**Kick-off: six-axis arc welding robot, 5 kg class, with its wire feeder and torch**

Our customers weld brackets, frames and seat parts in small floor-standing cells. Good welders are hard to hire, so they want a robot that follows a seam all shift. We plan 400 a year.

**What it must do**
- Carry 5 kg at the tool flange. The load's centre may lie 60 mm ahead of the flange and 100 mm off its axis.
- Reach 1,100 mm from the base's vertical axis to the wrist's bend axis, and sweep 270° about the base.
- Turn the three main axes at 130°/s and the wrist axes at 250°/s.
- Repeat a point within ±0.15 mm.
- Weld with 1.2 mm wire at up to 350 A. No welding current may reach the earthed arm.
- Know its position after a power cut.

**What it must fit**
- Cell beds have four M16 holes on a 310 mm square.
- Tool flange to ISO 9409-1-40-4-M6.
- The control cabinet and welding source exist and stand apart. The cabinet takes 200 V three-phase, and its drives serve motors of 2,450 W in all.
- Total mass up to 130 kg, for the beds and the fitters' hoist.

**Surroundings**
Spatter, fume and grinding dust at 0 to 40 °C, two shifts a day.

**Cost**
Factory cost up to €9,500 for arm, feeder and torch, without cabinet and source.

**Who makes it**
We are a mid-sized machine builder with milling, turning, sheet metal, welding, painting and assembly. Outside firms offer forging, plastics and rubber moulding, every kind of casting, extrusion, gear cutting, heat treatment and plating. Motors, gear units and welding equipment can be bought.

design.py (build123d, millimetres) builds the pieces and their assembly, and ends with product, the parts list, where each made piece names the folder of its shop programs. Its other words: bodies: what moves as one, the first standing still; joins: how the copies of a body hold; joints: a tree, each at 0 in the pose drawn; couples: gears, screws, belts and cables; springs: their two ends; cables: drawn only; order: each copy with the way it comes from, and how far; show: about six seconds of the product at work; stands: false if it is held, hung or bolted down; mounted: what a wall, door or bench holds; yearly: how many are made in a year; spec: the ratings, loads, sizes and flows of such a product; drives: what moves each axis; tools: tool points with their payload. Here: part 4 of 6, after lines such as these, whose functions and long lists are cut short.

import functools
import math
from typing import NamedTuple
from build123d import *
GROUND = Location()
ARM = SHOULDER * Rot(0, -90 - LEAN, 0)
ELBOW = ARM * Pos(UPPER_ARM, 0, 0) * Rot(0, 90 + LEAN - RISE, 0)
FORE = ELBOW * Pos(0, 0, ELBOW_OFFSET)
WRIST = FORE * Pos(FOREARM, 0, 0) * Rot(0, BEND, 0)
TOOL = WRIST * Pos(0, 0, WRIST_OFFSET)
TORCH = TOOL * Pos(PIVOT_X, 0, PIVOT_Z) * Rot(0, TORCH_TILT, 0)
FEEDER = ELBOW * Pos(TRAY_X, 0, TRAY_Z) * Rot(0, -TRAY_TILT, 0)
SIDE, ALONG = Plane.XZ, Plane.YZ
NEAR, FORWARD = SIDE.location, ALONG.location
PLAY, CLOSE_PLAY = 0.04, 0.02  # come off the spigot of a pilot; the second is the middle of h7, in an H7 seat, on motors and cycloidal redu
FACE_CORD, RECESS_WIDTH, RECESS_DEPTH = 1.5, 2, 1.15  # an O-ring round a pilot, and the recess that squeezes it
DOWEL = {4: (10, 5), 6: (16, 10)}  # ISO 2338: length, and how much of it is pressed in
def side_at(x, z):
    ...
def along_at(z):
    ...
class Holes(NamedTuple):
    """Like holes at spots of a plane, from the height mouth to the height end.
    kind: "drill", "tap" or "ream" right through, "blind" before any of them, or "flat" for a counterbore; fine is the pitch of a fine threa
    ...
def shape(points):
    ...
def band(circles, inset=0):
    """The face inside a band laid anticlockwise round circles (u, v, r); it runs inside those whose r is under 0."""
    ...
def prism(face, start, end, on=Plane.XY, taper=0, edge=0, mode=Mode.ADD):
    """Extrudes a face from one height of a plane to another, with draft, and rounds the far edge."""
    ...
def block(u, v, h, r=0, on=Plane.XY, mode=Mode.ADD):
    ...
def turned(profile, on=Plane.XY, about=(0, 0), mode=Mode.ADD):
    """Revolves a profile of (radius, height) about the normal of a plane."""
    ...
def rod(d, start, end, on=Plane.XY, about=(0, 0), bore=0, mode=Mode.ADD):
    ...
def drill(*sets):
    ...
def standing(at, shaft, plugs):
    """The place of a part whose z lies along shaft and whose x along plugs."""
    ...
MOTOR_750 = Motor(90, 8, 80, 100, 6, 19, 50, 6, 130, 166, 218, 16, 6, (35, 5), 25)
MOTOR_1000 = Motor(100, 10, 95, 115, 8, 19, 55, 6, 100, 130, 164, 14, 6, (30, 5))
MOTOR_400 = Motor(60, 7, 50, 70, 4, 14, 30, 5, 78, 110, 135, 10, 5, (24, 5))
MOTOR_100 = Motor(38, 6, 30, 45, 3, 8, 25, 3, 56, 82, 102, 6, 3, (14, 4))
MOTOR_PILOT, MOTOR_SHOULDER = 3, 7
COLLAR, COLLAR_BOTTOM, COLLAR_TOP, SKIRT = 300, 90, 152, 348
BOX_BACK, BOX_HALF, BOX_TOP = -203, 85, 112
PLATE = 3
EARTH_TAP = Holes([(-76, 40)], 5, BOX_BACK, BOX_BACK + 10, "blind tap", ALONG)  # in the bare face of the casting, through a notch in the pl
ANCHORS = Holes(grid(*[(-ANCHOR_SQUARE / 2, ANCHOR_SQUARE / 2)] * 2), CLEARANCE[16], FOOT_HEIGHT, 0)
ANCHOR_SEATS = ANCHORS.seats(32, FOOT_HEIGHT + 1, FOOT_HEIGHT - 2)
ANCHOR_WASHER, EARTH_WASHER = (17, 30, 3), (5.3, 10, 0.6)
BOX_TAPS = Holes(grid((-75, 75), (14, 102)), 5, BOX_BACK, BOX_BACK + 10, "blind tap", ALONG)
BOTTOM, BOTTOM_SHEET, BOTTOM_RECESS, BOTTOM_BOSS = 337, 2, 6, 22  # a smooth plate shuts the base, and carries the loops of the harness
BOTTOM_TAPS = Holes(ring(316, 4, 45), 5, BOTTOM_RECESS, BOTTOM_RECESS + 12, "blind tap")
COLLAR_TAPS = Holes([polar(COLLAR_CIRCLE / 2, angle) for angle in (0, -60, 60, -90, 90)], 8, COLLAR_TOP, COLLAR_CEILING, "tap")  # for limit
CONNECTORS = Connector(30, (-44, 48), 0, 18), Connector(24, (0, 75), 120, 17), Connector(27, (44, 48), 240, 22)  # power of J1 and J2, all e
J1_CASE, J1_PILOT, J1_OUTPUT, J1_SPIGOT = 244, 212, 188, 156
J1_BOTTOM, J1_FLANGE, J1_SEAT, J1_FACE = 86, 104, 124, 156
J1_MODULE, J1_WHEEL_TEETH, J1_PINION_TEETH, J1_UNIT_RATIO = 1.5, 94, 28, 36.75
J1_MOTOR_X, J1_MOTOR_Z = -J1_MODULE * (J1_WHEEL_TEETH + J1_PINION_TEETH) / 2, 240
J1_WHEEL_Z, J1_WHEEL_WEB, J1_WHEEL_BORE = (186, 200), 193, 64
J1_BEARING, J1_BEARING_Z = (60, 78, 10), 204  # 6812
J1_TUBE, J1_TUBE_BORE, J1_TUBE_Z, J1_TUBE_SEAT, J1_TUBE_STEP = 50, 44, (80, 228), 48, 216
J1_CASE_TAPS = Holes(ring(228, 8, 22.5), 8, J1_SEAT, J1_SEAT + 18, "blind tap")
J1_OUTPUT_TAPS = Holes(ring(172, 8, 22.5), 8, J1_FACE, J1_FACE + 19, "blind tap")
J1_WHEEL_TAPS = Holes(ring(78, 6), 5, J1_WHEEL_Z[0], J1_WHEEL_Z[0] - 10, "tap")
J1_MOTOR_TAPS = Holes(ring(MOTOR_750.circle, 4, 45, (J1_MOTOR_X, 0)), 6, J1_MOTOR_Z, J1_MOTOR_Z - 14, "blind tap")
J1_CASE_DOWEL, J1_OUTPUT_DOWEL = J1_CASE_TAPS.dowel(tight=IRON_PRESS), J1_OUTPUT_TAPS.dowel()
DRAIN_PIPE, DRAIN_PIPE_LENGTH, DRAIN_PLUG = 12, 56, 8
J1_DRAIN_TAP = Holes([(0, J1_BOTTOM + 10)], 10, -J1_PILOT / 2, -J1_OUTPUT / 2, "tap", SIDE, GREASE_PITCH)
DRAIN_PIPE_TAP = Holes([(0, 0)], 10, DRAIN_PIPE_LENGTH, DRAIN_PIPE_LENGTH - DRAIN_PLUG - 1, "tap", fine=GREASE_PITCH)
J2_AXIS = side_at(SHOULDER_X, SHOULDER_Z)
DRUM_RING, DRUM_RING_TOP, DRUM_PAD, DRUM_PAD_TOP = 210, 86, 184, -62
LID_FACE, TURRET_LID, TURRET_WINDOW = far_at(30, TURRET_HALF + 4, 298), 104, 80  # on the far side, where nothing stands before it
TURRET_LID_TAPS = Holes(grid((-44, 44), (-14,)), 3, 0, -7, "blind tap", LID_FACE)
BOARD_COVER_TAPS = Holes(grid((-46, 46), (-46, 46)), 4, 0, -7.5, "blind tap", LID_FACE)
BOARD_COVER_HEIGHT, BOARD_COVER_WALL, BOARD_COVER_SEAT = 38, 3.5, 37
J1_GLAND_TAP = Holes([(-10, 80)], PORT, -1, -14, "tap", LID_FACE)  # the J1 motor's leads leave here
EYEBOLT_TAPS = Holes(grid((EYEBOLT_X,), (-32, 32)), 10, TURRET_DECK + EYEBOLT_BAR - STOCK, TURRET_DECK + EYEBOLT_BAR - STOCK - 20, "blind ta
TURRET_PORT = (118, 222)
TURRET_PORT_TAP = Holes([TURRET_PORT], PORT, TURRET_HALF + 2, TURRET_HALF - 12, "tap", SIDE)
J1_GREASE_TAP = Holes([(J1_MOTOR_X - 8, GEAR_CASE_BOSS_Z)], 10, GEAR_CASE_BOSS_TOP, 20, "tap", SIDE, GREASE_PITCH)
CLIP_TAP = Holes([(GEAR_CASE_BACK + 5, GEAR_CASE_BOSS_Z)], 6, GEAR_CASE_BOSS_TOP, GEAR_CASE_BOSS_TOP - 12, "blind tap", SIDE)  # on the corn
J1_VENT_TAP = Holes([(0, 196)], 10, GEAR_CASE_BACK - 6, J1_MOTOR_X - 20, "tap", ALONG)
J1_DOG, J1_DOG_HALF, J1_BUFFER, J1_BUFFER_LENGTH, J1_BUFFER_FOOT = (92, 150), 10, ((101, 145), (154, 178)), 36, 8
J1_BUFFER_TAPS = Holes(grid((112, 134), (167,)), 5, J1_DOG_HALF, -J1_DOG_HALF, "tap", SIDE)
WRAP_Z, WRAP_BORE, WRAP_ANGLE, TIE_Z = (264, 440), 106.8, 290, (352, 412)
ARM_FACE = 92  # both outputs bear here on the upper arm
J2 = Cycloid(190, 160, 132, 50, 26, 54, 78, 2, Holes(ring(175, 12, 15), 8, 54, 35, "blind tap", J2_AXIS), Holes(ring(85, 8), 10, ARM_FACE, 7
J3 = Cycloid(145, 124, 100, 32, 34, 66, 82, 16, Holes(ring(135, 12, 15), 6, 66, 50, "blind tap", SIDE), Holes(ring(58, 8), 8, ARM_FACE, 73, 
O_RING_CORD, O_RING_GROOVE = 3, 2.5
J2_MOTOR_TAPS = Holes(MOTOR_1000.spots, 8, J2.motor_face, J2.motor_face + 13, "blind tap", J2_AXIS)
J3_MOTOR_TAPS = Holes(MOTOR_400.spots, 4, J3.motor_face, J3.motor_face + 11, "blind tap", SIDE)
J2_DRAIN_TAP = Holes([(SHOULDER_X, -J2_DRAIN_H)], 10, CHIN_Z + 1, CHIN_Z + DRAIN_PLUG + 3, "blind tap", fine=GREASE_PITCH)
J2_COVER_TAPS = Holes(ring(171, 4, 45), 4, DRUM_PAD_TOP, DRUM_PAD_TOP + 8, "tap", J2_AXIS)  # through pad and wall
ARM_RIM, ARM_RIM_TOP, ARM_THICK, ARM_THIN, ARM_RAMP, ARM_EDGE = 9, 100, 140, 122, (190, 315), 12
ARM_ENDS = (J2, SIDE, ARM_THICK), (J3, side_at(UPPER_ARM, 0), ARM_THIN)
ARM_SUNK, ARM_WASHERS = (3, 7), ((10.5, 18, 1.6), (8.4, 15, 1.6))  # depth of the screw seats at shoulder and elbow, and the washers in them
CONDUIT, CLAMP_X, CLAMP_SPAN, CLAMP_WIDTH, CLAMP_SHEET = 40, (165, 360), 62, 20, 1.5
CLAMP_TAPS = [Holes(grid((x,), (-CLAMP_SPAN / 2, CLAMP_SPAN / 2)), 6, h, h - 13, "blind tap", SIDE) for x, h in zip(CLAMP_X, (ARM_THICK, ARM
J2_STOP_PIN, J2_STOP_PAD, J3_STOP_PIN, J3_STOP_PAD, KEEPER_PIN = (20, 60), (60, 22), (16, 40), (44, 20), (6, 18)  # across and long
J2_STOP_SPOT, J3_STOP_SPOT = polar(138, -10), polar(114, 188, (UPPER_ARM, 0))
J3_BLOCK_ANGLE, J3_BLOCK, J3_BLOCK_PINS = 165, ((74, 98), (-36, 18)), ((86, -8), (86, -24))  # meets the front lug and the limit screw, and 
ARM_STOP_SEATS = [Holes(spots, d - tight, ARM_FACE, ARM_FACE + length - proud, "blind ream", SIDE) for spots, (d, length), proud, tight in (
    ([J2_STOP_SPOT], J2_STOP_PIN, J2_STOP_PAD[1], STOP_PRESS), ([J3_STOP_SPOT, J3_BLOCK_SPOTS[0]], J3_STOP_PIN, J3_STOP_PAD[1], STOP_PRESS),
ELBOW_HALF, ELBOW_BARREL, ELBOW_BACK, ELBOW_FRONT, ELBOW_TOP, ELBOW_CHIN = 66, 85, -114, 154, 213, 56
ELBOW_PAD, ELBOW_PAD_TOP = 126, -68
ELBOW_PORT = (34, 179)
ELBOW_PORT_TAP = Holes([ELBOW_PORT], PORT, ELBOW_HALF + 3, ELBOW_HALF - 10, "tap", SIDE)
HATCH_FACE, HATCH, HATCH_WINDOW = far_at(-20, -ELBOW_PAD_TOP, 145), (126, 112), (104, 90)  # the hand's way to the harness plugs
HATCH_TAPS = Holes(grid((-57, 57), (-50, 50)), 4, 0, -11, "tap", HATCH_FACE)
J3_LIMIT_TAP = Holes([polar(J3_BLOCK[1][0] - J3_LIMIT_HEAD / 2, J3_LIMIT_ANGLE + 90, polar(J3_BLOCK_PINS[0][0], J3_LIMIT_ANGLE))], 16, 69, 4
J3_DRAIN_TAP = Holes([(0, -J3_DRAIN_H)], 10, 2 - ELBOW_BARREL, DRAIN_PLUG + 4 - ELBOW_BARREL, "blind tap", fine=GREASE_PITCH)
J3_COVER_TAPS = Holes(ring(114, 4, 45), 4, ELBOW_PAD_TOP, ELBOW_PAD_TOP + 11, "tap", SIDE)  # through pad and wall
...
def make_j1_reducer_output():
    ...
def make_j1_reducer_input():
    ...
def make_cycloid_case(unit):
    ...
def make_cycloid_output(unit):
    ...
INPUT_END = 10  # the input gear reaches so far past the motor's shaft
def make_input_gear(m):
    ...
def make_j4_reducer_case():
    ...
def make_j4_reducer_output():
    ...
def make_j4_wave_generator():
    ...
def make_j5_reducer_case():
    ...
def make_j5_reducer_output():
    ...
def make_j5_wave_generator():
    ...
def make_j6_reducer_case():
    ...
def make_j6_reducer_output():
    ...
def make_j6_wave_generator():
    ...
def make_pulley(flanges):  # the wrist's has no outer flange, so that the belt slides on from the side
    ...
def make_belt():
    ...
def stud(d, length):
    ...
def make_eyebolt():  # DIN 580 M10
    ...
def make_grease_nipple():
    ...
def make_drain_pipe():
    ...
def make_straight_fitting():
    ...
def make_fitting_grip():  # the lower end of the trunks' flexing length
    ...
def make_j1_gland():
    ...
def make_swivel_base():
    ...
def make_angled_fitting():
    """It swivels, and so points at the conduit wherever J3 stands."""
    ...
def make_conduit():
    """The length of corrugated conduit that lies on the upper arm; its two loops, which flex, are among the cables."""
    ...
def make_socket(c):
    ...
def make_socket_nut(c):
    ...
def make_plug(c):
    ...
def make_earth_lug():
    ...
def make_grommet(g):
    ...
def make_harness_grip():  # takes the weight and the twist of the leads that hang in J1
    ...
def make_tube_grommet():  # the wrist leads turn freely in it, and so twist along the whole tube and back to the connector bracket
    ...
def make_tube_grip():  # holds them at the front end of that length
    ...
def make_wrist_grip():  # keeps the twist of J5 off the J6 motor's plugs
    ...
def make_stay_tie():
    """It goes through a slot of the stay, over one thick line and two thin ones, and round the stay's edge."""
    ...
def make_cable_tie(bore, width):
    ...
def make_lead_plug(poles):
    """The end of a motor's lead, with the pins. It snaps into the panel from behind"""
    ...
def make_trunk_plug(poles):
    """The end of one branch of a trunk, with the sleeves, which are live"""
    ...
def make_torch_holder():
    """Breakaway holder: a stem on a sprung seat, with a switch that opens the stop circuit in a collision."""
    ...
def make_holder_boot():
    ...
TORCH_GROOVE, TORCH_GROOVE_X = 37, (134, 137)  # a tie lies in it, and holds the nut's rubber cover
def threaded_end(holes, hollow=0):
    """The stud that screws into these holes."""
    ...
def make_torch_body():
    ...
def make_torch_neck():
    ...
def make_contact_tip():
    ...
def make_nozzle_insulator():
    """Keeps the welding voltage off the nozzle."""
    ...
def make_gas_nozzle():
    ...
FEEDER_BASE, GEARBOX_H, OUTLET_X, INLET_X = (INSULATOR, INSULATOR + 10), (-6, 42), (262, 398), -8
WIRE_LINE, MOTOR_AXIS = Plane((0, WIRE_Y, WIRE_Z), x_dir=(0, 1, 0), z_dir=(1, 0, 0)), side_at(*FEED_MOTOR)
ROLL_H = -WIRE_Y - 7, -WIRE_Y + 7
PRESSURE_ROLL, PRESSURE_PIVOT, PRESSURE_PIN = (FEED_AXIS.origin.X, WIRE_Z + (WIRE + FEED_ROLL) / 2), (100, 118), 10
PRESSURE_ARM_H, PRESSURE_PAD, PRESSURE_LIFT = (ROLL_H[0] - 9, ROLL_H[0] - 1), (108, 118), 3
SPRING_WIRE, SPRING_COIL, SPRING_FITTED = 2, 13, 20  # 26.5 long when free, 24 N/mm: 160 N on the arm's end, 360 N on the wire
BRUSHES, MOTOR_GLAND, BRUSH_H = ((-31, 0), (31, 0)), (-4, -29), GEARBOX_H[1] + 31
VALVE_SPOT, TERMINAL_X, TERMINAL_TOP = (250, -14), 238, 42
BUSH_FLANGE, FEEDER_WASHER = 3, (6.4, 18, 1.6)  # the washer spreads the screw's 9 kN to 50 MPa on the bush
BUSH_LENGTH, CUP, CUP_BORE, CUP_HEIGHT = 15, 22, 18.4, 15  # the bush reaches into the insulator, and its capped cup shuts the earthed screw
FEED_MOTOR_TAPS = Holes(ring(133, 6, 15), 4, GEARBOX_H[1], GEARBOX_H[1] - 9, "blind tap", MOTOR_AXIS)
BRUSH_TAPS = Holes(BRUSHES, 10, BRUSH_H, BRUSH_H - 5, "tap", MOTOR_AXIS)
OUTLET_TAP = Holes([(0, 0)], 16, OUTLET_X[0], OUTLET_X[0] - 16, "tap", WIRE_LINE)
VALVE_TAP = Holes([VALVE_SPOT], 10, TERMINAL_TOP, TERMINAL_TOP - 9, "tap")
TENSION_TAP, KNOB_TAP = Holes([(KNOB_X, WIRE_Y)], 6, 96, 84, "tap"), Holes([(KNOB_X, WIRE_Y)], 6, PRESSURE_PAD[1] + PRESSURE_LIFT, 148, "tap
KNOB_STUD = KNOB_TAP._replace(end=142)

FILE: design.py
def make_feeder_frame():
    with BuildPart() as frame:
        block((34, OUTLET_X[0]), (-32, 38), FEEDER_BASE, 5)
        rod(CUP + 1, *FEEDER_BASE, about=FEEDER_NUTS.spots[1])
        prism(band([(*FEED_MOTOR, 72), (78, FEEDER_BASE[1] + 5, 6), (206, FEEDER_BASE[1] + 5, 6)]), *GEARBOX_H, SIDE)
        block((192, OUTLET_X[0]), (FEEDER_BASE[0], TENSION_TAP.mouth), (-38, GEARBOX_H[0] + 2), 6, SIDE)
        block((TERMINAL_X, OUTLET_X[0]), (-44, 6), (FEEDER_BASE[0] + 6, TERMINAL_TOP), 3)
        low, high = FEEDER_BASE[0] + 4, FEEDER_BASE[1] + 6
        prism(shape([(-32, high), (-32, high - 2), (-20, low), (36, low), (36, high)]), -32, 32, SIDE)  # its bevel keeps 8 of air to the earthed stay
        block((INLET_X, INLET_X + 10), (WIRE_Y - 12, WIRE_Y + 12), (FEEDER_BASE[1], 102), 2)
        turned([(0, INLET_X - 24), (6, INLET_X - 24, -1), (6, INLET_X - 10), (9, INLET_X - 10), (9, INLET_X + 20, -1), (4, INLET_X + 20), (4, 126), (0, 134)], WIRE_LINE)
        turned([(0, 166), (4, 174), (4, 194), (0, 194)], WIRE_LINE)
        turned([(0, GEARBOX_H[0]), (7, GEARBOX_H[0]), (7, PRESSURE_ARM_H[1] + 0.1), ((PRESSURE_PIN - PLAY) / 2, PRESSURE_ARM_H[1] + 0.1), ((PRESSURE_PIN - PLAY) / 2, PRESSURE_ARM_H[0] - 0.1),
                (7, PRESSURE_ARM_H[0] - 0.1), (7, PRESSURE_ARM_H[0] - 2), (0, PRESSURE_ARM_H[0] - 2)], SIDE, PRESSURE_PIVOT)
        rod(1.6, INLET_X - 24, OUTLET_X[0], WIRE_LINE, mode=Mode.SUBTRACT)
        rod(12 + 2 * GAP, GEARBOX_H[0], GEARBOX_H[1] - 6, FEED_AXIS, mode=Mode.SUBTRACT)
        drill(Holes(FEEDER_NUTS.spots, BUSH_HOLE, *FEEDER_BASE), FEED_MOTOR_TAPS, OUTLET_TAP, VALVE_TAP, TENSION_TAP)
    return frame.part


@functools.cache
def make_insulating_bush():
    with BuildPart() as bush:
        turned([(3.1, -BUSH_LENGTH), (BUSH / 2, -BUSH_LENGTH, -0.4), (BUSH / 2, 0), (CUP / 2, 0), (CUP / 2, CUP_HEIGHT), (CUP_BORE / 2, CUP_HEIGHT, -0.4), (CUP_BORE / 2, BUSH_FLANGE), (3.1, BUSH_FLANGE)])
    return bush.part


@functools.cache
def make_insulating_cap():
    with BuildPart() as cap:
        turned([(0, -4), (CUP_BORE / 2 + 0.2, -4, -0.6), (CUP_BORE / 2 + 0.2, 0), (CUP / 2, 0), (CUP / 2, 2, 1), (0, 2)])
    return cap.part


def make_feeder_motor():
    """A flat-armature motor in a pressed steel can."""
    h = GEARBOX_H[1]
    with BuildPart() as motor:
        turned([(0, h), (73, h), (73, h + 4, 1.5), (60, h + 4, 2), (59, h + 22, 8), (50, h + 22, 2), (47, h + 27, 4), (15, h + 27, 2), (13, h + 33, 4), (0, h + 33)], MOTOR_AXIS)
        for spot in (*BRUSHES, MOTOR_GLAND):
            turned([(0, h + 26), (13, h + 26), (11, BRUSH_H, 2), (0, BRUSH_H)], MOTOR_AXIS, spot)
        drill(BRUSH_TAPS, FEED_MOTOR_TAPS.clear(h + 4, h, MOTOR_AXIS))
    return motor.part


@functools.cache
def make_brush_cap():
    with BuildPart() as cap:
        turned([*stud(10, 5), (7.5, 0), (7.5, 5, 1.5), (0, 5)])
        block((-8, 8), (-0.7, 0.7), (3.5, 5), mode=Mode.SUBTRACT)
    return cap.part


def make_feed_roll():
    with BuildPart() as roll:
        middle = sum(ROLL_H) / 2
        turned([(0, ROLL_H[0] - 4), (8, ROLL_H[0] - 4), (8, ROLL_H[0]), (FEED_ROLL / 2, ROLL_H[0], -0.5), (FEED_ROLL / 2, middle - FEED_GROOVE), (FEED_ROLL / 2 - FEED_GROOVE, middle), (FEED_ROLL / 2, middle + FEED_GROOVE), (FEED_ROLL / 2, ROLL_H[1], -0.5),
                (6, ROLL_H[1]), (6, GEARBOX_H[1] - 7), (0, GEARBOX_H[1] - 7)])
    return roll.part


def make_pressure_arm():
    """Hinged on the frame at one end and sprung at the other, it presses its free roll on the wire."""
    pin = (PRESSURE_PIN - PLAY) / 2
    with BuildPart() as arm:
        prism(band([(*PRESSURE_PIVOT, 9), (*PRESSURE_ROLL, 10), (KNOB_X + 4, 112, 7), (150, 116, 10)]), *PRESSURE_ARM_H, SIDE)
        turned([(0, PRESSURE_ARM_H[1]), (7, PRESSURE_ARM_H[1]), (7, ROLL_H[0] - 0.1), (pin, ROLL_H[0] - 0.1), (pin, ROLL_H[1] + 0.1), (7, ROLL_H[1] + 0.1), (7, ROLL_H[1] + 2), (0, ROLL_H[1] + 2)], SIDE, PRESSURE_ROLL)
        block((KNOB_X - 10, KNOB_X + 10), (WIRE_Y - 9, WIRE_Y + 12), PRESSURE_PAD, 2)
        drill(Holes([PRESSURE_PIVOT], PRESSURE_PIN, *PRESSURE_ARM_H, "drill", SIDE), Holes(TENSION_TAP.spots, TENSION_TAP.d + 1.5, *PRESSURE_PAD))
    return arm.part


def make_pressure_roll():
    with BuildPart() as roll:
        turned([(PRESSURE_PIN / 2, ROLL_H[0]), (FEED_ROLL / 2, ROLL_H[0], -0.5), (FEED_ROLL / 2, ROLL_H[1], -0.5), (PRESSURE_PIN / 2, ROLL_H[1])])
    return roll.part


def make_tension_stud():
    with BuildPart() as tension:
        rod(TENSION_TAP.d, TENSION_TAP.end, KNOB_STUD.end, about=TENSION_TAP.spots[0])
    return tension.part


def make_pressure_spring():
    with BuildPart() as spring:
        with BuildLine():
            coil = Helix(SPRING_FITTED / 4, SPRING_FITTED - 0.4, SPRING_COIL / 2, (0, 0, 0.2))
        with BuildSketch(Plane(coil @ 0, z_dir=coil % 0)):
            Circle(SPRING_WIRE / 2)
        sweep(is_frenet=True)
        for height, keep in ((0, Keep.TOP), (SPRING_FITTED, Keep.BOTTOM)):
            split(bisect_by=Plane.XY.offset(height), keep=keep)
    return spring.part


def make_pressure_knob():
    seat = PRESSURE_PAD[1] + SPRING_FITTED
    with BuildPart() as knob:
        turned([(0, KNOB_TAP.mouth), (5, KNOB_TAP.mouth), (5, seat), (8, seat), (10, 142), (10, 158), (12, 160), (12, 200, 3), (0, 200)], about=(KNOB_X, WIRE_Y))
        drill(KNOB_TAP)
    return knob.part


def make_torch_plug():
    with BuildPart() as plug:
        turned([(0, OUTLET_X[0]), (14, OUTLET_X[0]), (14, OUTLET_X[0] + 14), (22, OUTLET_X[0] + 16, 2), (22, 330), (19, OUTLET_X[1], 2), (0, OUTLET_X[1])], WIRE_LINE)
        threaded_end(OUTLET_TAP)
        rod(4, OUTLET_TAP.end, OUTLET_X[1], WIRE_LINE, mode=Mode.SUBTRACT)
    return plug.part


def make_gas_valve():
    with BuildPart() as valve:
        prism(Pos(*VALVE_SPOT) * hexagon(20), TERMINAL_TOP, TERMINAL_TOP + 20)
        turned([(0, TERMINAL_TOP + 20), (11, TERMINAL_TOP + 20, 1), (11, TERMINAL_TOP + 44, 2), (0, TERMINAL_TOP + 44)], about=VALVE_SPOT)
        threaded_end(VALVE_TAP)
    return valve.part


# ================================================================ where everything sits
J2_PLACE, J3_PLACE, J4_PLACE, J5_PLACE, J6_PLACE = J2_AXIS.location, ELBOW * NEAR, FORE * FORWARD, FORE * J5_AXIS.location, TOOL * FORWARD
ARM_J2_PLACE, ARM_J3_PLACE = (ARM * on.location for _, on, _ in ARM_ENDS)
J1_MOTOR_PLACE = standing((J1_MOTOR_X, 0, J1_MOTOR_Z), (0, 0, -1), (0, 1, 0))
J2_MOTOR_PLACE = J2_PLACE * Pos(0, 0, J2.motor_face) * Rot(0, 0, 180)
J3_MOTOR_PLACE = J3_PLACE * Pos(0, 0, J3.motor_face) * Rot(0, 0, 90)
J4_MOTOR_PLACE = J4_PLACE * Pos(0, J4_CENTRES, GEAR_PLATE_X[0]) * Rot(0, 0, 180)
J5_PLATE_PLACE = FORE * side_at(J5_MOTOR_X, 0).location * Pos(0, 0, J5_MOTOR_FACE)
J5_MOTOR_PLACE = J5_PLATE_PLACE * Rot(0, 0, 180)
J6_MOTOR_PLACE = J6_PLACE * Pos(0, 0, J6_MOTOR_FACE) * Rot(0, 0, 90)
J1_PINION_PLACE = J1_MOTOR_PLACE * Rot(0, 0, 180 / J1_PINION_TEETH)
J4_PINION_PLACE = J4_MOTOR_PLACE * Rot(0, 0, 180 / J4_PINION_TEETH)
MOTOR_PULLEY_PLACE = J5_PLATE_PLACE * Pos(0, 0, -J5_MOTOR_FACE)
OVER = Rot(180, 0, 0)
PLATE_PLACE = FORWARD * Pos(0, 0, BOX_BACK - PLATE)
SOCKET_PLACES = [PLATE_PLACE * Pos(*c.spot) * OVER for c in CONNECTORS]
SOCKET_NUT_PLACES = [place * Pos(0, 0, -PLATE - 5) for place in SOCKET_PLACES]
EARTH_PLACE = FORWARD * Pos(*EARTH_TAP.spots[0], BOX_BACK) * Rot(0, 0, 180) * OVER
LID_PLACE, HATCH_PLACE = LID_FACE.location, ELBOW * HATCH_FACE.location
LID_GRIP_PLACE, RAIL_GROMMET_PLACE = LID_PLACE * Pos(*LID_GRIP.spot), ELBOW * Pos(*RAIL_GROMMET.spot, RAIL_TOP - RAIL_WALL)
BOARD_PLACE, J1_GLAND_PLACE = LID_PLACE * Pos(0, 0, BOARD_LIFT), LID_PLACE * Pos(*J1_GLAND_TAP.spots[0], J1_GLAND_TAP.mouth)
BOARD_COVER_PLACE = LID_PLACE * Pos(0, 0, LID_SHEET)
PANEL_PLACE = ELBOW * PANEL.location
TRUNK_GRIP_PLACE, LEAD_GRIP_PLACE = PANEL_PLACE * Pos(*TRUNK_GRIP.spot, -BRACKET_SHEET), ELBOW * FORWARD * Pos(*LEAD_GRIP.spot, BRACKET_TAB_X)
PAIR_PLACES = [[PANEL_PLACE * Pos(*spot) for spot in spots] for spots in PAIR_SPOTS]
WRIST_GRIP_PLACE = WRIST * Pos(*WRIST_GRIP_SPOT, WRIST_FLOOR)
TURRET_FITTING_PLACE = NEAR * Pos(*TURRET_PORT, TURRET_PORT_TAP.mouth)
ELBOW_FITTING_PLACE = J3_PLACE * Pos(*ELBOW_PORT, ELBOW_PORT_TAP.mouth) * Rot(0, 0, -112)
CLAMP_PLACES = [ARM * NEAR * Pos(x, 0, taps.mouth) for x, taps in zip(CLAMP_X, CLAMP_TAPS)]
COVER_PLACES = [FORE * Pos(OVAL_X, -way * CHEEK, 0) * Rot(way * 90, 0, 0) for way in (1, -1)]
TRUNNION_PLACE = J5_PLACE * OVER
FEED_ROLL_PLACE = FEEDER * FEED_AXIS.location
PRESSURE_ROLL_PLACE, PRESSURE_PIVOT_PLACE = (FEEDER * side_at(*spot).location for spot in (PRESSURE_ROLL, PRESSURE_PIVOT))
SPRING_PLACE = FEEDER * Pos(KNOB_X, WIRE_Y, PRESSURE_PAD[1])
OIL_SEAL = Pos(0, 0, MOTOR_PILOT) * OVER  # its lip faces the grease


def seated(link, holes, height):
    """Places at the holes of a link, at a height of their plane, with -z pointing into them."""
    return [link * holes.on.location * Pos(*spot, height) * (OVER if holes.way > 0 else GROUND) for spot in holes.spots]


DRAIN_PIPE_PLACE = seated(GROUND, J1_DRAIN_TAP, J1_DRAIN_TAP.mouth)[0]
J1_BUFFER_PLACES = [Pos(sum(J1_BUFFER[0]) / 2, 0, 0) * Rot(0, 0, turn) * NEAR * Pos(0, 0, J1_DOG_HALF) for turn in (0, 180)]
J2_PAD_PLACE, J3_PAD_PLACE = (ARM * NEAR * Pos(*spot, ARM_FACE) * OVER for spot in (J2_STOP_SPOT, J3_STOP_SPOT))
J3_BLOCK_PLACE = ARM_J3_PLACE * Rot(0, 0, J3_BLOCK_ANGLE) * Pos(0, 0, ARM_FACE - J3_STOP_PAD[1])


class Pins(NamedTuple):
    length: float
    link: Location
    seats: Holes
    host: str  # the piece that they are pressed into
    body: str


def dowel_in(link, seat, host, body):
    return Pins(DOWEL[round(seat.d)][0], link, seat, host, body)


STOP_PINS = {
    "Shoulder stop pin": Pins(J2_STOP_PIN[1], ARM, ARM_STOP_SEATS[0], "Upper arm", "upper arm"),
    "Elbow stop pin": Pins(J3_STOP_PIN[1], ARM, ARM_STOP_SEATS[1], "Upper arm", "upper arm"),
}
PINS = {
    **STOP_PINS,
    "Keeper pin": Pins(KEEPER_PIN[1], ARM, ARM_STOP_SEATS[2], "Upper arm", "upper arm"),
    "J1 case dowel": dowel_in(GROUND, J1_CASE_DOWEL, "Base", "base"),
    "J1 output dowel": dowel_in(GROUND, J1_OUTPUT_DOWEL, "Turret", "turret"),
    "J2 case dowel": dowel_in(GROUND, J2.case_dowel, "Turret", "turret"),
    "J3 case dowel": dowel_in(ELBOW, J3.case_dowel, "Elbow housing", "elbow"),
    "Neck dowel": dowel_in(ELBOW, NECK_DOWEL, "Elbow housing", "elbow"),
    "J4 case dowel": dowel_in(J4_PLACE, J4_CASE_DOWEL, "J4 reducer case", "elbow"),
    "J4 output dowel": dowel_in(FORE, J4_OUTPUT_DOWEL, "Fork", "forearm"),
    "J5 case dowel": dowel_in(FORE, J5_CASE_DOWEL, "Fork", "forearm"),
    "J5 output dowel": dowel_in(WRIST, J5_OUTPUT_DOWEL, "Wrist body", "wrist"),
    "Nose dowel": dowel_in(WRIST, NOSE_DOWEL, "Wrist body", "wrist"),
    "J6 case dowel": dowel_in(J6_PLACE, J6_CASE_DOWEL, "Wrist nose", "wrist"),
    "J6 output dowel": dowel_in(J6_PLACE, J6_OUTPUT_DOWEL, "J6 reducer output", "tool"),
    "Tool dowel": dowel_in(TOOL, MOUNT_DOWEL, "Torch mount", "tool"),
}
DIAMOND_PINS = "J1 case dowel", "J1 output dowel", "J2 case dowel"  # these stand far out from a close pilot; each is pressed in with its lands square to the radius


class Screws(NamedTuple):
    standard: str
    length: float
    link: Location
    holes: Holes
    head: float  # the height that the head bears on; of a set screw, its top
    body: str


CAP, BUTTON, GRUB, PLUG = "ISO4762", "ISO7380", "ISO4026", "DIN 906"
# Screws in the reducers are of class 10.9, tightened to 230 MPa under head or washer, which the T6 castings bear: 36 kN on an M10, so that friction holds 1800 N m at the shoulder.
# All go in with thread locker, which also seals the plugs and the holes that run into grease.
SCREWS = {
    "J1 case screw": Screws(CAP, 35, GROUND, J1_CASE_TAPS, J1_FLANGE, "base"),
    "Connector plate screw": Screws(CAP, 12, GROUND, BOX_TAPS, BOX_BACK - PLATE - EARTH_WASHER[2], "base"),
    "Earth screw": Screws(CAP, 10, GROUND, EARTH_TAP, BOX_BACK - 1 - EARTH_WASHER[2], "base"),
    "J1 drain plug": Screws(PLUG, DRAIN_PLUG, DRAIN_PIPE_PLACE, DRAIN_PIPE_TAP, DRAIN_PIPE_LENGTH, "base"),
    "Collar plug": Screws(GRUB, 10, GROUND, COLLAR_TAPS, COLLAR_TOP, "base"),
    "Bottom plate screw": Screws(BUTTON, 12, GROUND, BOTTOM_TAPS, BOTTOM_RECESS - BOTTOM_SHEET, "base"),
    "J1 wheel screw": Screws(CAP, 16, GROUND, J1_WHEEL_TAPS, J1_WHEEL_WEB, "J1 input"),
    "J1 output screw": Screws(CAP, 80, GROUND, J1_OUTPUT_TAPS, J1_OUTPUT_SEAT, "turret"),
    "J1 motor screw": Screws(CAP, 20, GROUND, J1_MOTOR_TAPS, J1_MOTOR_Z + MOTOR_750.flange, "turret"),
    "J1 gear screw": Screws(BUTTON, 16, J1_PINION_PLACE, shaft_end_tap(MOTOR_750), J1_PINION_SEAT + J1_END_WASHER[2], "J1 rotor"),
    "Near buffer screw": Screws(CAP, 16, GROUND, J1_BUFFER_TAPS, J1_DOG_HALF + J1_BUFFER_FOOT, "turret"),
    "Far buffer screw": Screws(CAP, 16, GROUND, J1_BUFFER_TAPS._replace(mouth=-J1_DOG_HALF, end=J1_DOG_HALF), -J1_DOG_HALF - J1_BUFFER_FOOT, "turret"),
    "J1 vent plug": Screws(CAP, 10, GROUND, J1_VENT_TAP, J1_VENT_TAP.mouth, "turret"),
    "Clip screw": Screws(BUTTON, 8, GROUND, CLIP_TAP, CLIP_TAP.mouth, "turret"),
    "Turret lid screw": Screws(CAP, 8, GROUND, TURRET_LID_TAPS, LID_SHEET, "turret"),
    "Board cover screw": Screws(CAP, 45, GROUND, BOARD_COVER_TAPS, LID_SHEET + BOARD_COVER_SEAT, "turret"),
    "Board screw": Screws(CAP, 6, GROUND, BOARD_TAPS, BOARD_LIFT + BOARD_THICK, "turret"),
    "Lifting plate screw": Screws(BUTTON, 6, BOARD_COVER_PLACE, LIFTING_TAPS, BOARD_COVER_HEIGHT + LIFTING_SHEET, "turret"),
    "J2 case screw": Screws(CAP, 40, GROUND, J2.case_taps, J2.flange, "turret"),
    "J2 motor screw": Screws(CAP, 20, GROUND, J2_MOTOR_TAPS, J2.motor_face - MOTOR_1000.flange, "turret"),
    "J2 gear screw": Screws(CAP, 20, J2_MOTOR_PLACE, shaft_end_tap(MOTOR_1000), MOTOR_1000.reach + INPUT_END, "J2 rotor"),
    "J2 drain plug": Screws(PLUG, DRAIN_PLUG, GROUND, J2_DRAIN_TAP, J2_DRAIN_TAP.mouth, "turret"),
    "J2 cover screw": Screws(CAP, 10, GROUND, J2_COVER_TAPS, DRUM_PAD_TOP - SPUN, "turret"),
    "Shoulder screw": Screws(CAP, 65, ARM_J2_PLACE, J2.output_taps, ARM_SEATS[0].end + ARM_WASHERS[0][2], "upper arm"),
    "Elbow screw": Screws(CAP, 40, ARM_J3_PLACE, J3.output_taps, ARM_SEATS[1].end + ARM_WASHERS[1][2], "upper arm"),
    "Shoulder grease plug": Screws(GRUB, 8, ARM, ARM_GREASE_TAPS[0], ARM_THICK + 1, "upper arm"),
    "Elbow grease plug": Screws(GRUB, 8, ARM, ARM_GREASE_TAPS[1], ARM_THIN, "upper arm"),
    "Lower clamp screw": Screws(BUTTON, 12, ARM, CLAMP_TAPS[0], ARM_THICK + CLAMP_SHEET, "upper arm"),
    "Upper clamp screw": Screws(BUTTON, 12, ARM, CLAMP_TAPS[1], ARM_THIN + CLAMP_SHEET, "upper arm"),
    "J3 case screw": Screws(CAP, 30, ELBOW, J3.case_taps, J3.flange, "elbow"),
    "J3 motor screw": Screws(CAP, 16, ELBOW, J3_MOTOR_TAPS, J3.motor_face - MOTOR_400.flange, "elbow"),
    "J3 gear screw": Screws(CAP, 20, J3_MOTOR_PLACE, shaft_end_tap(MOTOR_400), MOTOR_400.reach + INPUT_END, "J3 rotor"),
    "J3 drain plug": Screws(PLUG, DRAIN_PLUG, ELBOW, J3_DRAIN_TAP, J3_DRAIN_TAP.mouth, "elbow"),
    "J3 cover screw": Screws(CAP, 10, ELBOW, J3_COVER_TAPS, ELBOW_PAD_TOP - SPUN, "elbow"),
    "Neck screw": Screws(CAP, 20, ELBOW, NECK_TAPS, NECK_SEATS.end, "elbow"),
    "Gear plate screw": Screws(CAP, 20, J4_PLACE, GEAR_PLATE_TAPS, GEAR_PLATE_X[0], "elbow"),
    "J4 motor screw": Screws(CAP, 12, J4_PLACE, J4_MOTOR_TAPS, GEAR_PLATE_X[0] - MOTOR_100.flange, "elbow"),
    "J4 pinion set screw": Screws(GRUB, 4, J4_PINION_PLACE, J4_PINION_TAP, MOTOR_100.shaft / 2 + 4, "J4 rotor"),
    "J4 shaft set screw": Screws(GRUB, 6, J4_PLACE, J4_SET_TAPS, J4_FLAT + 6, "J4 input"),
    "J4 grease plug": Screws(GRUB, 8, J4_PLACE, J4_GREASE_TAP, J4_GREASE_TAP.mouth, "elbow"),
    "J4 case screw": Screws(CAP, 20, J4_PLACE, J4_CASE_TAPS, NECK_WEB[0], "elbow"),
    "J4 output screw": Screws(CAP, 30, FORE, J4_OUTPUT_TAPS, J4_FLANGE[0], "forearm"),

    "Bracket screw": Screws(BUTTON, 10, ELBOW, BRACKET_TAPS, BRACKET_SEAT + BRACKET_SHEET, "elbow"),
    "J3 limit screw": Screws(CAP, 25, ELBOW, J3_LIMIT_TAP, J3_LIMIT_TAP.mouth, "J3 limit screw"),
    "Elbow lid screw": Screws(BUTTON, 10, ELBOW, ELBOW_LID_TAPS, RAIL_BOTTOM + LID_WASHER[2], "elbow"),
    "Hatch screw": Screws(BUTTON, 10, ELBOW, HATCH_TAPS, LID_SHEET, "elbow"),
    "Rail screw": Screws(CAP, 20, ELBOW, RAIL_TAPS, RAIL_BOTTOM + RAIL_WALL, "elbow"),
    "Stay screw": Screws(BUTTON, 10, ELBOW, STAY_TAPS, RAIL_TOP + STAY_SHEET, "elbow"),
    "Tray screw": Screws(CAP, 10, FEEDER, TRAY_NUTS, 0, "elbow"),
    "Tray side screw": Screws(BUTTON, 6, FEEDER, TRAY_SIDE_TAP, TRAY_HALF, "elbow"),
    "Feeder screw": Screws(CAP, 30, FEEDER, FEEDER_NUTS, FEEDER_BASE[1] + BUSH_FLANGE + FEEDER_WASHER[2], "elbow"),
    "Feeder motor screw": Screws(BUTTON, 10, FEEDER, FEED_MOTOR_TAPS, GEARBOX_H[1] + 4, "elbow"),
    "J5 motor screw": Screws(CAP, 10, J5_PLATE_PLACE, J5_MOTOR_TAPS, -MOTOR_100.flange, "forearm"),
    "J5 plate screw": Screws(CAP, 12, FORE, J5_PLATE_TAPS, J5_MOTOR_FACE + J5_PLATE, "forearm"),
    "J5 case screw": Screws(CAP, 16, FORE, J5_CASE_TAPS, CHEEK, "forearm"),
    "Trunnion screw": Screws(CAP, 12, FORE, TRUNNION_TAPS, -TRUNNION_TOP, "forearm"),
    "Near cover screw": Screws(CAP, 14, FORE, COVER_TAPS[0], CHEEK + COVER_SEAT, "forearm"),
    "Far cover screw": Screws(CAP, 14, FORE, COVER_TAPS[1], -CHEEK - COVER_SEAT, "forearm"),
    "Motor pulley screw": Screws(GRUB, 5, MOTOR_PULLEY_PLACE, PULLEY_SET_TAP, MOTOR_100.shaft / 2 + 5, "J5 rotor"),
    "Wrist pulley screw": Screws(GRUB, 5, J5_PLACE, PULLEY_SET_TAP, MOTOR_100.shaft / 2 + 5, "J5 input"),
    "J5 output screw": Screws(CAP, 20, WRIST * NEAR, J5_OUTPUT_TAPS, J5_WEB, "wrist"),
    "Wrist lid screw": Screws(BUTTON, 8, WRIST, WRIST_LID_TAPS, WRIST_FRONT + WRIST_LID_SHEET, "wrist"),
    "Nose screw": Screws(CAP, 20, WRIST, NOSE_TAPS, NOSE_FLANGE_X, "wrist"),
    "J6 motor screw": Screws(CAP, 12, J6_PLACE, J6_MOTOR_TAPS, J6_MOTOR_FACE - MOTOR_100.flange, "wrist"),
    "J6 case screw": Screws(CAP, 20, J6_PLACE, J6_CASE_TAPS, J6_RING_SEAT, "wrist"),
    "J6 generator screw": Screws(CAP, 8, J6_MOTOR_PLACE, shaft_end_tap(MOTOR_100), MOTOR_100.reach + 3, "J6 rotor"),
    "J6 grease plug": Screws(GRUB, 10, J6_PLACE, J6_PLUG_TAP, J6_FACE - 0.5, "tool"),
    "Flange screw": Screws(CAP, 20, J6_PLACE, J6_OUTPUT_TAPS, FLANGE_WEB, "tool"),
    "Mount screw": Screws(CAP, 20, J6_PLACE, TOOL_TAPS, MOUNT_SEAT, "tool"),
    "Pivot pinch screw": Screws(CAP, 25, TORCH, CRANK_PINCH, -CRANK_BOSS, "tool"),
    "Stem pinch screw": Screws(CAP, 20, TORCH, STEM_PINCH, CRANK_HALF, "tool"),
    "Torch clamp screw": Screws(CAP, 16, TORCH, BLOCK_TAPS, BLOCK_SEAT, "tool"),
    "Torch cap screw": Screws(CAP, 35, TORCH, CAP_TAPS, CAP_TOP, "tool"),
}
NUTS = {"Tray nut": TRAY_NUTS, "Feeder nut": FEEDER_NUTS}
O_RINGS = {  # place, bore, cord
    "J1 case seal": (Pos(0, 0, sum(J1_PILOT_Z) / 2), J1_PILOT - 2 * O_RING_GROOVE, O_RING_CORD),
    "J1 output seal": (Pos(0, 0, J1_FACE + 6), J1_SPIGOT - 2 * O_RING_GROOVE, O_RING_CORD),
    "J1 tube seal": (Pos(0, 0, J1_TUBE_SEAL_Z), J1_TUBE + 2 * (O_RING_GROOVE - O_RING_CORD), O_RING_CORD),
    "J2 case seal": (J2_PLACE * Pos(0, 0, (J2.seat + J2.back) / 2), J2.pilot - 2 * O_RING_GROOVE, O_RING_CORD),
    "J3 case seal": (J3_PLACE * Pos(0, 0, (J3.seat + J3.back) / 2), J3.pilot - 2 * O_RING_GROOVE, O_RING_CORD),
    "J1 motor seal": (J1_MOTOR_PLACE * Pos(0, 0, RECESS_DEPTH / 2), MOTOR_750.pilot, FACE_CORD),
    "J2 motor seal": (J2_MOTOR_PLACE * Pos(0, 0, RECESS_DEPTH / 2), MOTOR_1000.pilot, FACE_CORD),
    "J3 motor seal": (J3_MOTOR_PLACE * Pos(0, 0, RECESS_DEPTH / 2), MOTOR_400.pilot, FACE_CORD),
    "Shoulder seal": (ARM_J2_PLACE * Pos(0, 0, ARM_FACE + RECESS_DEPTH / 2), J2.spigot, FACE_CORD),
    "Elbow seal": (ARM_J3_PLACE * Pos(0, 0, ARM_FACE + RECESS_DEPTH / 2), J3.spigot, FACE_CORD),
}


def o_ring(name):
    place, *size = O_RINGS[name]
    return place * make_o_ring(*size)


def nuts(name):
    holes = NUTS[name]
    return [place * OVER * make_clinch_nut(holes.d) for place in seated(FEEDER, holes, holes.mouth)]


def pins(name):
    p = PINS[name]
    d, places = round(p.seats.d), seated(p.link, p.seats, p.seats.end)
    if name in DIAMOND_PINS:
        return [place * Rot(0, 0, -p.seats.way * math.degrees(math.atan2(v, u))) * make_diamond_pin(d, p.length) for place, (u, v) in zip(places, p.seats.spots)]
    return [place * make_dowel(d, p.length) for place in places]


def screws(name):
    s = SCREWS[name]
    return [place * make_screw(s.standard, s.holes.d, s.length) for place in seated(s.link, s.holes, s.head)]


if __name__ == "__main__":
    clamp, cover = make_conduit_clamp(), make_oval_cover()
    assembly = Compound(children=[
        GROUND * make_base(),  # Base-1
        *[place * make_ring(*ANCHOR_WASHER) for place in seated(GROUND, ANCHORS, ANCHOR_SEATS.end)],  # Anchor washer
        *[place * make_anchor_bolt() for place in seated(GROUND, ANCHORS, ANCHOR_SEATS.end + ANCHOR_WASHER[2])],  # Anchor bolt
        Pos(0, 0, BOTTOM_RECESS - BOTTOM_SHEET) * make_bottom_plate(),  # Bottom plate-1
        PLATE_PLACE * make_connector_plate(),  # Connector plate-1
        SOCKET_PLACES[0] * make_socket(CONNECTORS[0]),  # Socket-1
        SOCKET_NUT_PLACES[0] * make_socket_nut(CONNECTORS[0]),  # Socket nut-1
        SOCKET_PLACES[0] * make_plug(CONNECTORS[0]),  # Plug-1
        SOCKET_PLACES[1] * make_socket(CONNECTORS[1]),  # Encoder socket-1
        SOCKET_NUT_PLACES[1] * make_socket_nut(CONNECTORS[1]),  # Encoder socket nut-1
        SOCKET_PLACES[1] * make_plug(CONNECTORS[1]),  # Encoder plug-1
        SOCKET_PLACES[2] * make_socket(CONNECTORS[2]),  # Arm socket-1
        SOCKET_NUT_PLACES[2] * make_socket_nut(CONNECTORS[2]),  # Arm socket nut-1
        SOCKET_PLACES[2] * make_plug(CONNECTORS[2]),  # Arm plug-1
        EARTH_PLACE * make_earth_lug(),  # Earth lug-1
        *[place * make_ring(*EARTH_WASHER) for place in (EARTH_PLACE * Pos(0, 0, 1), *seated(GROUND, BOX_TAPS, BOX_BACK - PLATE))],  # Earth washer
        DRAIN_PIPE_PLACE * make_drain_pipe(),  # Drain pipe-1
        *[place * make_j1_buffer() for place in J1_BUFFER_PLACES],  # J1 buffer
        J2_PAD_PLACE * make_stop_pad(J2_STOP_PIN, J2_STOP_PAD),  # Stop pad-1
        J3_PAD_PLACE * make_stop_pad(J3_STOP_PIN, J3_STOP_PAD),  # Elbow stop pad-1
        J3_BLOCK_PLACE * make_stop_block(),  # Elbow stop block-1
        GROUND * make_j1_reducer_case(),  # J1 reducer case-1
        GROUND * make_j1_reducer_output(),  # J1 reducer output-1
        GROUND * make_j1_reducer_input(),  # J1 reducer input-1
        o_ring("J1 case seal"),  # J1 case seal-1
        o_ring("J1 output seal"),  # J1 output seal-1
        o_ring("J1 tube seal"),  # J1 tube seal-1
        o_ring("J1 motor seal"),  # J1 motor seal-1
        GROUND * make_j1_wheel(),  # J1 wheel-1
        Pos(0, 0, J1_BEARING_Z) * make_inner_ring(*J1_BEARING),  # J1 bearing inner-1
        Pos(0, 0, J1_BEARING_Z) * make_outer_ring(*J1_BEARING),  # J1 bearing outer-1
        GROUND * make_j1_guard_tube(),  # J1 guard tube-1
        Pos(0, 0, J1_TUBE_Z[1]) * make_harness_grip(),  # Harness grip-1
        GROUND * make_turret(),  # Turret-1
        J1_MOTOR_PLACE * make_stator(MOTOR_750),  # J1 stator-1
        J1_MOTOR_PLACE * make_brake(MOTOR_750),  # J1 brake-1
        J1_MOTOR_PLACE * make_encoder(MOTOR_750),  # J1 encoder-1
        J1_MOTOR_PLACE * OIL_SEAL * make_lip_seal(MOTOR_750.shoulder, *MOTOR_750.seal),  # J1 oil seal-1
        J1_PINION_PLACE * make_rotor(MOTOR_750),  # J1 rotor-1
        J1_PINION_PLACE * make_j1_pinion(),  # J1 pinion-1
        J1_PINION_PLACE * Pos(0, 0, J1_PINION_SEAT) * make_ring(*J1_END_WASHER),  # J1 end washer-1
        Pos(J1_MOTOR_X, 0, WRAP_Z[0]) * Rot(0, 0, 270 - WRAP_ANGLE / 2) * make_spatter_wrap(),  # Spatter wrap-1
        *[Pos(J1_MOTOR_X, 0, z) * Rot(0, 0, 110) * make_cable_tie(WRAP_BORE + 2 * WRAP_SHEET, 7.6) for z in TIE_Z],  # Cable tie
        *[place * make_grease_nipple() for place in seated(GROUND, J1_GREASE_TAP, J1_GREASE_TAP.mouth)],  # Grease nipple
        *[place * make_eyebolt() for place in seated(GROUND, EYEBOLT_TAPS, EYEBOLT_TAPS.mouth)],  # Eyebolt
        LID_PLACE * make_turret_lid(),  # Turret lid-1
        LID_GRIP_PLACE * make_grommet(LID_GRIP),  # Lid grip-1
        *[LID_PLACE * Pos(*spot) * make_ring(3, 4.2, BOARD_LIFT) for spot in BOARD_TAPS.spots],  # Stand-off
        BOARD_PLACE * make_battery_board(),  # Battery board-1
        BOARD_COVER_PLACE * make_board_cover(),  # Board cover-1
        BOARD_COVER_PLACE * Pos(0, 0, BOARD_COVER_HEIGHT) * make_lifting_plate(),  # Lifting plate-1
        J1_GLAND_PLACE * make_j1_gland(),  # J1 gland-1
        TURRET_FITTING_PLACE * make_straight_fitting(),  # Straight fitting-1
        TURRET_FITTING_PLACE * make_fitting_grip(),  # Fitting grip-1
        J2_PLACE * make_cycloid_case(J2),  # J2 reducer case-1
        ARM_J2_PLACE * make_cycloid_output(J2),  # J2 reducer output-1
        J2_MOTOR_PLACE * make_input_gear(MOTOR_1000),  # J2 input gear-1
        o_ring("J2 case seal"),  # J2 case seal-1
        o_ring("J2 motor seal"),  # J2 motor seal-1
        J2_MOTOR_PLACE * make_stator(MOTOR_1000),  # J2 stator-1
        J2_MOTOR_PLACE * make_brake(MOTOR_1000),  # J2 brake-1
        J2_MOTOR_PLACE * make_encoder(MOTOR_1000),  # J2 encoder-1
        J2_MOTOR_PLACE * OIL_SEAL * make_lip_seal(MOTOR_1000.shaft, *MOTOR_1000.seal),  # J2 oil seal-1
        J2_MOTOR_PLACE * make_rotor(MOTOR_1000),  # J2 rotor-1
        J2_PLACE * Pos(0, 0, DRUM_PAD_TOP) * OVER * make_j2_motor_cover(),  # J2 motor cover-1
        ARM * make_upper_arm(),  # Upper arm-1
        o_ring("Shoulder seal"),  # Shoulder seal-1
        o_ring("Elbow seal"),  # Elbow seal-1
        *[place * make_ring(*ARM_WASHERS[0]) for place in seated(ARM_J2_PLACE, J2.output_taps, ARM_SEATS[0].end)],  # Shoulder washer
        *[place * make_ring(*ARM_WASHERS[1]) for place in seated(ARM_J3_PLACE, J3.output_taps, ARM_SEATS[1].end)],  # Elbow washer
        *[ARM * holes.on.location * Pos(*holes.spots[0], holes.end - 16) * make_dowel(6, 16) for holes in ARM_DOWELS],  # Arm dowel
        ARM * make_conduit(),  # Conduit-1
        *[place * clamp for place in CLAMP_PLACES],  # Conduit clamp
        ELBOW * make_elbow_housing(),  # Elbow housing-1
        J3_PLACE * make_cycloid_case(J3),  # J3 reducer case-1
        ARM_J3_PLACE * make_cycloid_output(J3),  # J3 reducer output-1
        J3_MOTOR_PLACE * make_input_gear(MOTOR_400),  # J3 input gear-1
        o_ring("J3 case seal"),  # J3 case seal-1
        o_ring("J3 motor seal"),  # J3 motor seal-1
        J3_MOTOR_PLACE * make_stator(MOTOR_400),  # J3 stator-1
        J3_MOTOR_PLACE * make_brake(MOTOR_400),  # J3 brake-1
        J3_MOTOR_PLACE * make_encoder(MOTOR_400),  # J3 encoder-1
        J3_MOTOR_PLACE * OIL_SEAL * make_lip_seal(MOTOR_400.shaft, *MOTOR_400.seal),  # J3 oil seal-1
        J3_MOTOR_PLACE * make_rotor(MOTOR_400),  # J3 rotor-1
        J3_PLACE * Pos(0, 0, ELBOW_PAD_TOP) * OVER * make_j3_motor_cover(),  # J3 motor cover-1
        ELBOW_FITTING_PLACE * make_swivel_base(),  # Swivel base-1
        ELBOW_FITTING_PLACE * make_angled_fitting(),  # Angled fitting-1
        ELBOW * Pos(0, 0, ELBOW_TOP) * make_elbow_lid(),  # Elbow lid-1
        *[place * make_ring(*LID_WASHER) for place in seated(ELBOW, ELBOW_LID_TAPS, RAIL_BOTTOM)],  # Lid earth washer
        ELBOW * make_connector_bracket(),  # Connector bracket-1
        TRUNK_GRIP_PLACE * make_grommet(TRUNK_GRIP),  # Trunk grip-1
        LEAD_GRIP_PLACE * make_grommet(LEAD_GRIP),  # Lead grip-1
        *[place * make_lead_plug(PAIR_POLES[0]) for place in PAIR_PLACES[0]],  # Power lead plug
        *[place * make_lead_plug(PAIR_POLES[1]) for place in PAIR_PLACES[1]],  # Signal lead plug
        *[place * make_trunk_plug(PAIR_POLES[0]) for place in PAIR_PLACES[0]],  # Power trunk plug
        *[place * make_trunk_plug(PAIR_POLES[1]) for place in PAIR_PLACES[1]],  # Signal trunk plug
        HATCH_PLACE * make_elbow_hatch(),  # Elbow hatch-1
        J4_PLACE * make_neck(),  # Neck-1
        J4_PLACE * make_j4_gear_plate(),  # J4 gear plate-1
        *[place * make_stator(MOTOR_100) for place in (J4_MOTOR_PLACE, J5_MOTOR_PLACE, J6_MOTOR_PLACE)],  # Wrist stator
        *[place * make_brake(MOTOR_100) for place in (J4_MOTOR_PLACE, J5_MOTOR_PLACE, J6_MOTOR_PLACE)],  # Wrist brake
        *[place * make_encoder(MOTOR_100) for place in (J4_MOTOR_PLACE, J5_MOTOR_PLACE, J6_MOTOR_PLACE)],  # Wrist encoder
        *[place * OIL_SEAL * make_lip_seal(MOTOR_100.shaft, *MOTOR_100.seal) for place in (J4_MOTOR_PLACE, J5_MOTOR_PLACE, J6_MOTOR_PLACE)],  # Wrist oil seal
        *[place * make_rotor(MOTOR_100) for place in (J4_PINION_PLACE, J5_PLATE_PLACE, J6_MOTOR_PLACE)],  # Wrist rotor
        J4_PINION_PLACE * make_j4_pinion(),  # J4 pinion-1
        J4_PLACE * make_j4_shaft(),  # J4 shaft-1
        J4_PLACE * Pos(0, 0, J4_BEARING_X) * make_inner_ring(*J4_BEARING),  # J4 bearing inner-1
        J4_PLACE * Pos(0, 0, J4_BEARING_X) * make_outer_ring(*J4_BEARING),  # J4 bearing outer-1
        J4_PLACE * Pos(0, 0, J4_FIXED_X) * make_inner_ring(*J4_FIXED),  # J4 fixed bearing inner-1
        J4_PLACE * Pos(0, 0, J4_FIXED_X) * make_outer_ring(*J4_FIXED),  # J4 fixed bearing outer-1
        J4_PLACE * Pos(0, 0, J4_FIXED_X - J4_SNAP_RING[2]) * make_snap_ring(*J4_SNAP_RING),  # J4 snap ring-1
        J4_PLACE * make_j4_reducer_case(),  # J4 reducer case-1
        J4_PLACE * make_j4_reducer_output(),  # J4 reducer output-1
        J4_PLACE * make_j4_wave_generator(),  # J4 wave generator-1
        J4_PLACE * make_j4_guard_tube(),  # J4 guard tube-1
        J4_PLACE * Pos(0, 0, J4_TUBE_X[0]) * OVER * make_tube_grommet(),  # Tube grommet-1
        J4_PLACE * Pos(0, 0, J4_TUBE_X[1]) * make_tube_grip(),  # Tube grip-1
        J4_PLACE * Pos(0, 0, (sum(SEAM) - FELT) / 2) * make_j4_face_seal(),  # J4 face seal-1
        FORE * make_fork(),  # Fork-1
        *[place * cover for place in COVER_PLACES],  # Oval cover
        J5_PLATE_PLACE * make_j5_motor_plate(),  # J5 motor plate-1
        MOTOR_PULLEY_PLACE * make_pulley(2),  # Pulley-1
        J5_PLACE * make_pulley(1),  # Wrist pulley-1
        MOTOR_PULLEY_PLACE * make_belt(),  # Belt-1
        J5_PLACE * make_j5_reducer_case(),  # J5 reducer case-1
        WRIST * NEAR * make_j5_reducer_output(),  # J5 reducer output-1
        J5_PLACE * make_j5_wave_generator(),  # J5 wave generator-1

        TRUNNION_PLACE * make_trunnion(),  # Trunnion-1
        TRUNNION_PLACE * Pos(0, 0, WRIST_HALF - J5_BEARING[2]) * make_inner_ring(*J5_BEARING),  # J5 bearing inner-1
        TRUNNION_PLACE * Pos(0, 0, WRIST_HALF - J5_BEARING[2]) * make_outer_ring(*J5_BEARING),  # J5 bearing outer-1
        WRIST * make_wrist_body(),  # Wrist body-1
        WRIST_GRIP_PLACE * make_wrist_grip(),  # Wrist grip-1
        WRIST * Pos(0, 0, WRIST_FRONT) * make_wrist_lid(),  # Wrist lid-1
        J6_PLACE * make_j6_motor_ring(),  # J6 motor ring-1
        J6_PLACE * make_j6_reducer_case(),  # J6 reducer case-1
        J6_PLACE * make_j6_reducer_output(),  # J6 reducer output-1
        J6_PLACE * Rot(0, 0, 90) * make_j6_wave_generator(),  # J6 wave generator-1
        J6_PLACE * make_wrist_nose(),  # Wrist nose-1
        J6_PLACE * Pos(0, 0, NOSE_END - J6_SEAL[2] - 1) * make_lip_seal(*J6_SEAL),  # J6 lip seal-1
        J6_PLACE * make_tool_flange(),  # Tool flange-1
        TOOL * make_torch_mount(),  # Torch mount-1
        TORCH * NEAR * Pos(0, 0, -30) * make_dowel(PIVOT_PIN, 60),  # Pivot pin-1
        TORCH * make_cranked_arm(),  # Cranked arm-1
        TORCH * make_torch_holder(),  # Torch holder-1
        TORCH * make_holder_boot(),  # Holder boot-1
        TORCH * make_torch_clamp(),  # Torch clamp-1
        TORCH * make_torch_cap(),  # Torch cap-1
        TORCH * make_torch_body(),  # Torch body-1
        TORCH * along_at(TORCH_Z).location * Pos(0, 0, sum(TORCH_GROOVE_X) / 2) * Rot(0, 0, 100) * make_cable_tie(TORCH_GROOVE, 2.5),  # Torch tie-1
        TORCH * make_torch_neck(),  # Torch neck-1
        TORCH * make_contact_tip(),  # Contact tip-1
        TORCH * make_nozzle_insulator(),  # Nozzle insulator-1
        TORCH * make_gas_nozzle(),  # Gas nozzle-1
        ELBOW * make_feeder_rail(),  # Feeder rail-1
        RAIL_GROMMET_PLACE * make_grommet(RAIL_GROMMET),  # Rail grommet-1
        ELBOW * make_cable_stay(),  # Cable stay-1
        *[ELBOW * place * make_stay_tie() for place in STAY_TIE_PLACES],  # Stay tie
        ELBOW * make_near_cheek(),  # Near cheek-1
        ELBOW * make_far_cheek(),  # Far cheek-1
        FEEDER * make_feeder_tray(),  # Feeder tray-1
        FEEDER * NEAR * Pos(0, 0, TRAY_HALF) * make_feeder_guard(),  # Feeder guard-1
        FEEDER * make_feeder_insulator(),  # Feeder insulator-1
        FEEDER * make_feeder_frame(),  # Feeder frame-1
        FEEDER * make_feeder_motor(),  # Feeder motor-1
        *[place * make_brush_cap() for place in seated(FEEDER, BRUSH_TAPS, BRUSH_H)],  # Brush cap
        *[place * make_insulating_bush() for place in seated(FEEDER, FEEDER_NUTS, FEEDER_BASE[1])],  # Insulating bush
        *[place * make_ring(*FEEDER_WASHER) for place in seated(FEEDER, FEEDER_NUTS, FEEDER_BASE[1] + BUSH_FLANGE)],  # Feeder washer
        *[place * make_insulating_cap() for place in seated(FEEDER, FEEDER_NUTS, FEEDER_BASE[1] + CUP_HEIGHT)],  # Insulating cap
        FEED_ROLL_PLACE * make_feed_roll(),  # Feed roll-1
        FEEDER * make_pressure_arm(),  # Pressure arm-1
        PRESSURE_ROLL_PLACE * make_pressure_roll(),  # Pressure roll-1
        FEEDER * make_tension_stud(),  # Tension stud-1
        SPRING_PLACE * make_pressure_spring(),  # Pressure spring-1
        FEEDER * make_pressure_knob(),  # Pressure knob-1
        FEEDER * make_torch_plug(),  # Torch plug-1
        FEEDER * make_gas_valve(),  # Gas valve-1
        *pins("Shoulder stop pin"),  # Shoulder stop pin
        *pins("Elbow stop pin"),  # Elbow stop pin
        *pins("Keeper pin"),  # Keeper pin
        *pins("J1 case dowel"),  # J1 case dowel
        *pins("J1 output dowel"),  # J1 output dowel
        *pins("J2 case dowel"),  # J2 case dowel
        *pins("J3 case dowel"),  # J3 case dowel
        *pins("Neck dowel"),  # Neck dowel
        *pins("J4 case dowel"),  # J4 case dowel
        *pins("J4 output dowel"),  # J4 output dowel
        *pins("J5 case dowel"),  # J5 case dowel
        *pins("J5 output dowel"),  # J5 output dowel
        *pins("Nose dowel"),  # Nose dowel
        *pins("J6 case dowel"),  # J6 case dowel
        *pins("J6 output dowel"),  # J6 output dowel
        *pins("Tool dowel"),  # Tool dowel
        *nuts("Tray nut"),  # Tray nut
        *nuts("Feeder nut"),  # Feeder nut
        *screws("J1 case screw"),  # J1 case screw
        *screws("Connector plate screw"),  # Connector plate screw
        *screws("Earth screw"),  # Earth screw
        *screws("Collar plug"),  # Collar plug
        *screws("Bottom plate screw"),  # Bottom plate screw
        *screws("Near buffer screw"),  # Near buffer screw
        *screws("Far buffer screw"),  # Far buffer screw
        *screws("J1 wheel screw"),  # J1 wheel screw
        *screws("J1 output screw"),  # J1 output screw
        *screws("J1 motor screw"),  # J1 motor screw
        *screws("J1 gear screw"),  # J1 gear screw
        *screws("J1 drain plug"),  # J1 drain plug
        *screws("J1 vent plug"),  # J1 vent plug
        *screws("Clip screw"),  # Clip screw
        *screws("Turret lid screw"),  # Turret lid screw
        *screws("Board cover screw"),  # Board cover screw
        *screws("Board screw"),  # Board screw
        *screws("Lifting plate screw"),  # Lifting plate screw
        *screws("J2 case screw"),  # J2 case screw
        *screws("J2 motor screw"),  # J2 motor screw
        *screws("J2 gear screw"),  # J2 gear screw
        *screws("J2 drain plug"),  # J2 drain plug
        *screws("J2 cover screw"),  # J2 cover screw
        *screws("Shoulder screw"),  # Shoulder screw
        *screws("Elbow screw"),  # Elbow screw
        *screws("Shoulder grease plug"),  # Shoulder grease plug
        *screws("Elbow grease plug"),  # Elbow grease plug
        *screws("Lower clamp screw"),  # Lower clamp screw
        *screws("Upper clamp screw"),  # Upper clamp screw
        *screws("J3 case screw"),  # J3 case screw
        *screws("J3 motor screw"),  # J3 motor screw
        *screws("J3 gear screw"),  # J3 gear screw
        *screws("J3 drain plug"),  # J3 drain plug
        *screws("J3 cover screw"),  # J3 cover screw
        *screws("Neck screw"),  # Neck screw
        *screws("Gear plate screw"),  # Gear plate screw
        *screws("J4 motor screw"),  # J4 motor screw
        *screws("J4 pinion set screw"),  # J4 pinion set screw
        *screws("J4 shaft set screw"),  # J4 shaft set screw
        *screws("J4 grease plug"),  # J4 grease plug
        *screws("J4 case screw"),  # J4 case screw
        *screws("J4 output screw"),  # J4 output screw
        *screws("Bracket screw"),  # Bracket screw
        *screws("J3 limit screw"),  # J3 limit screw
        *screws("Elbow lid screw"),  # Elbow lid screw
        *screws("Hatch screw"),  # Hatch screw
        *screws("Rail screw"),  # Rail screw
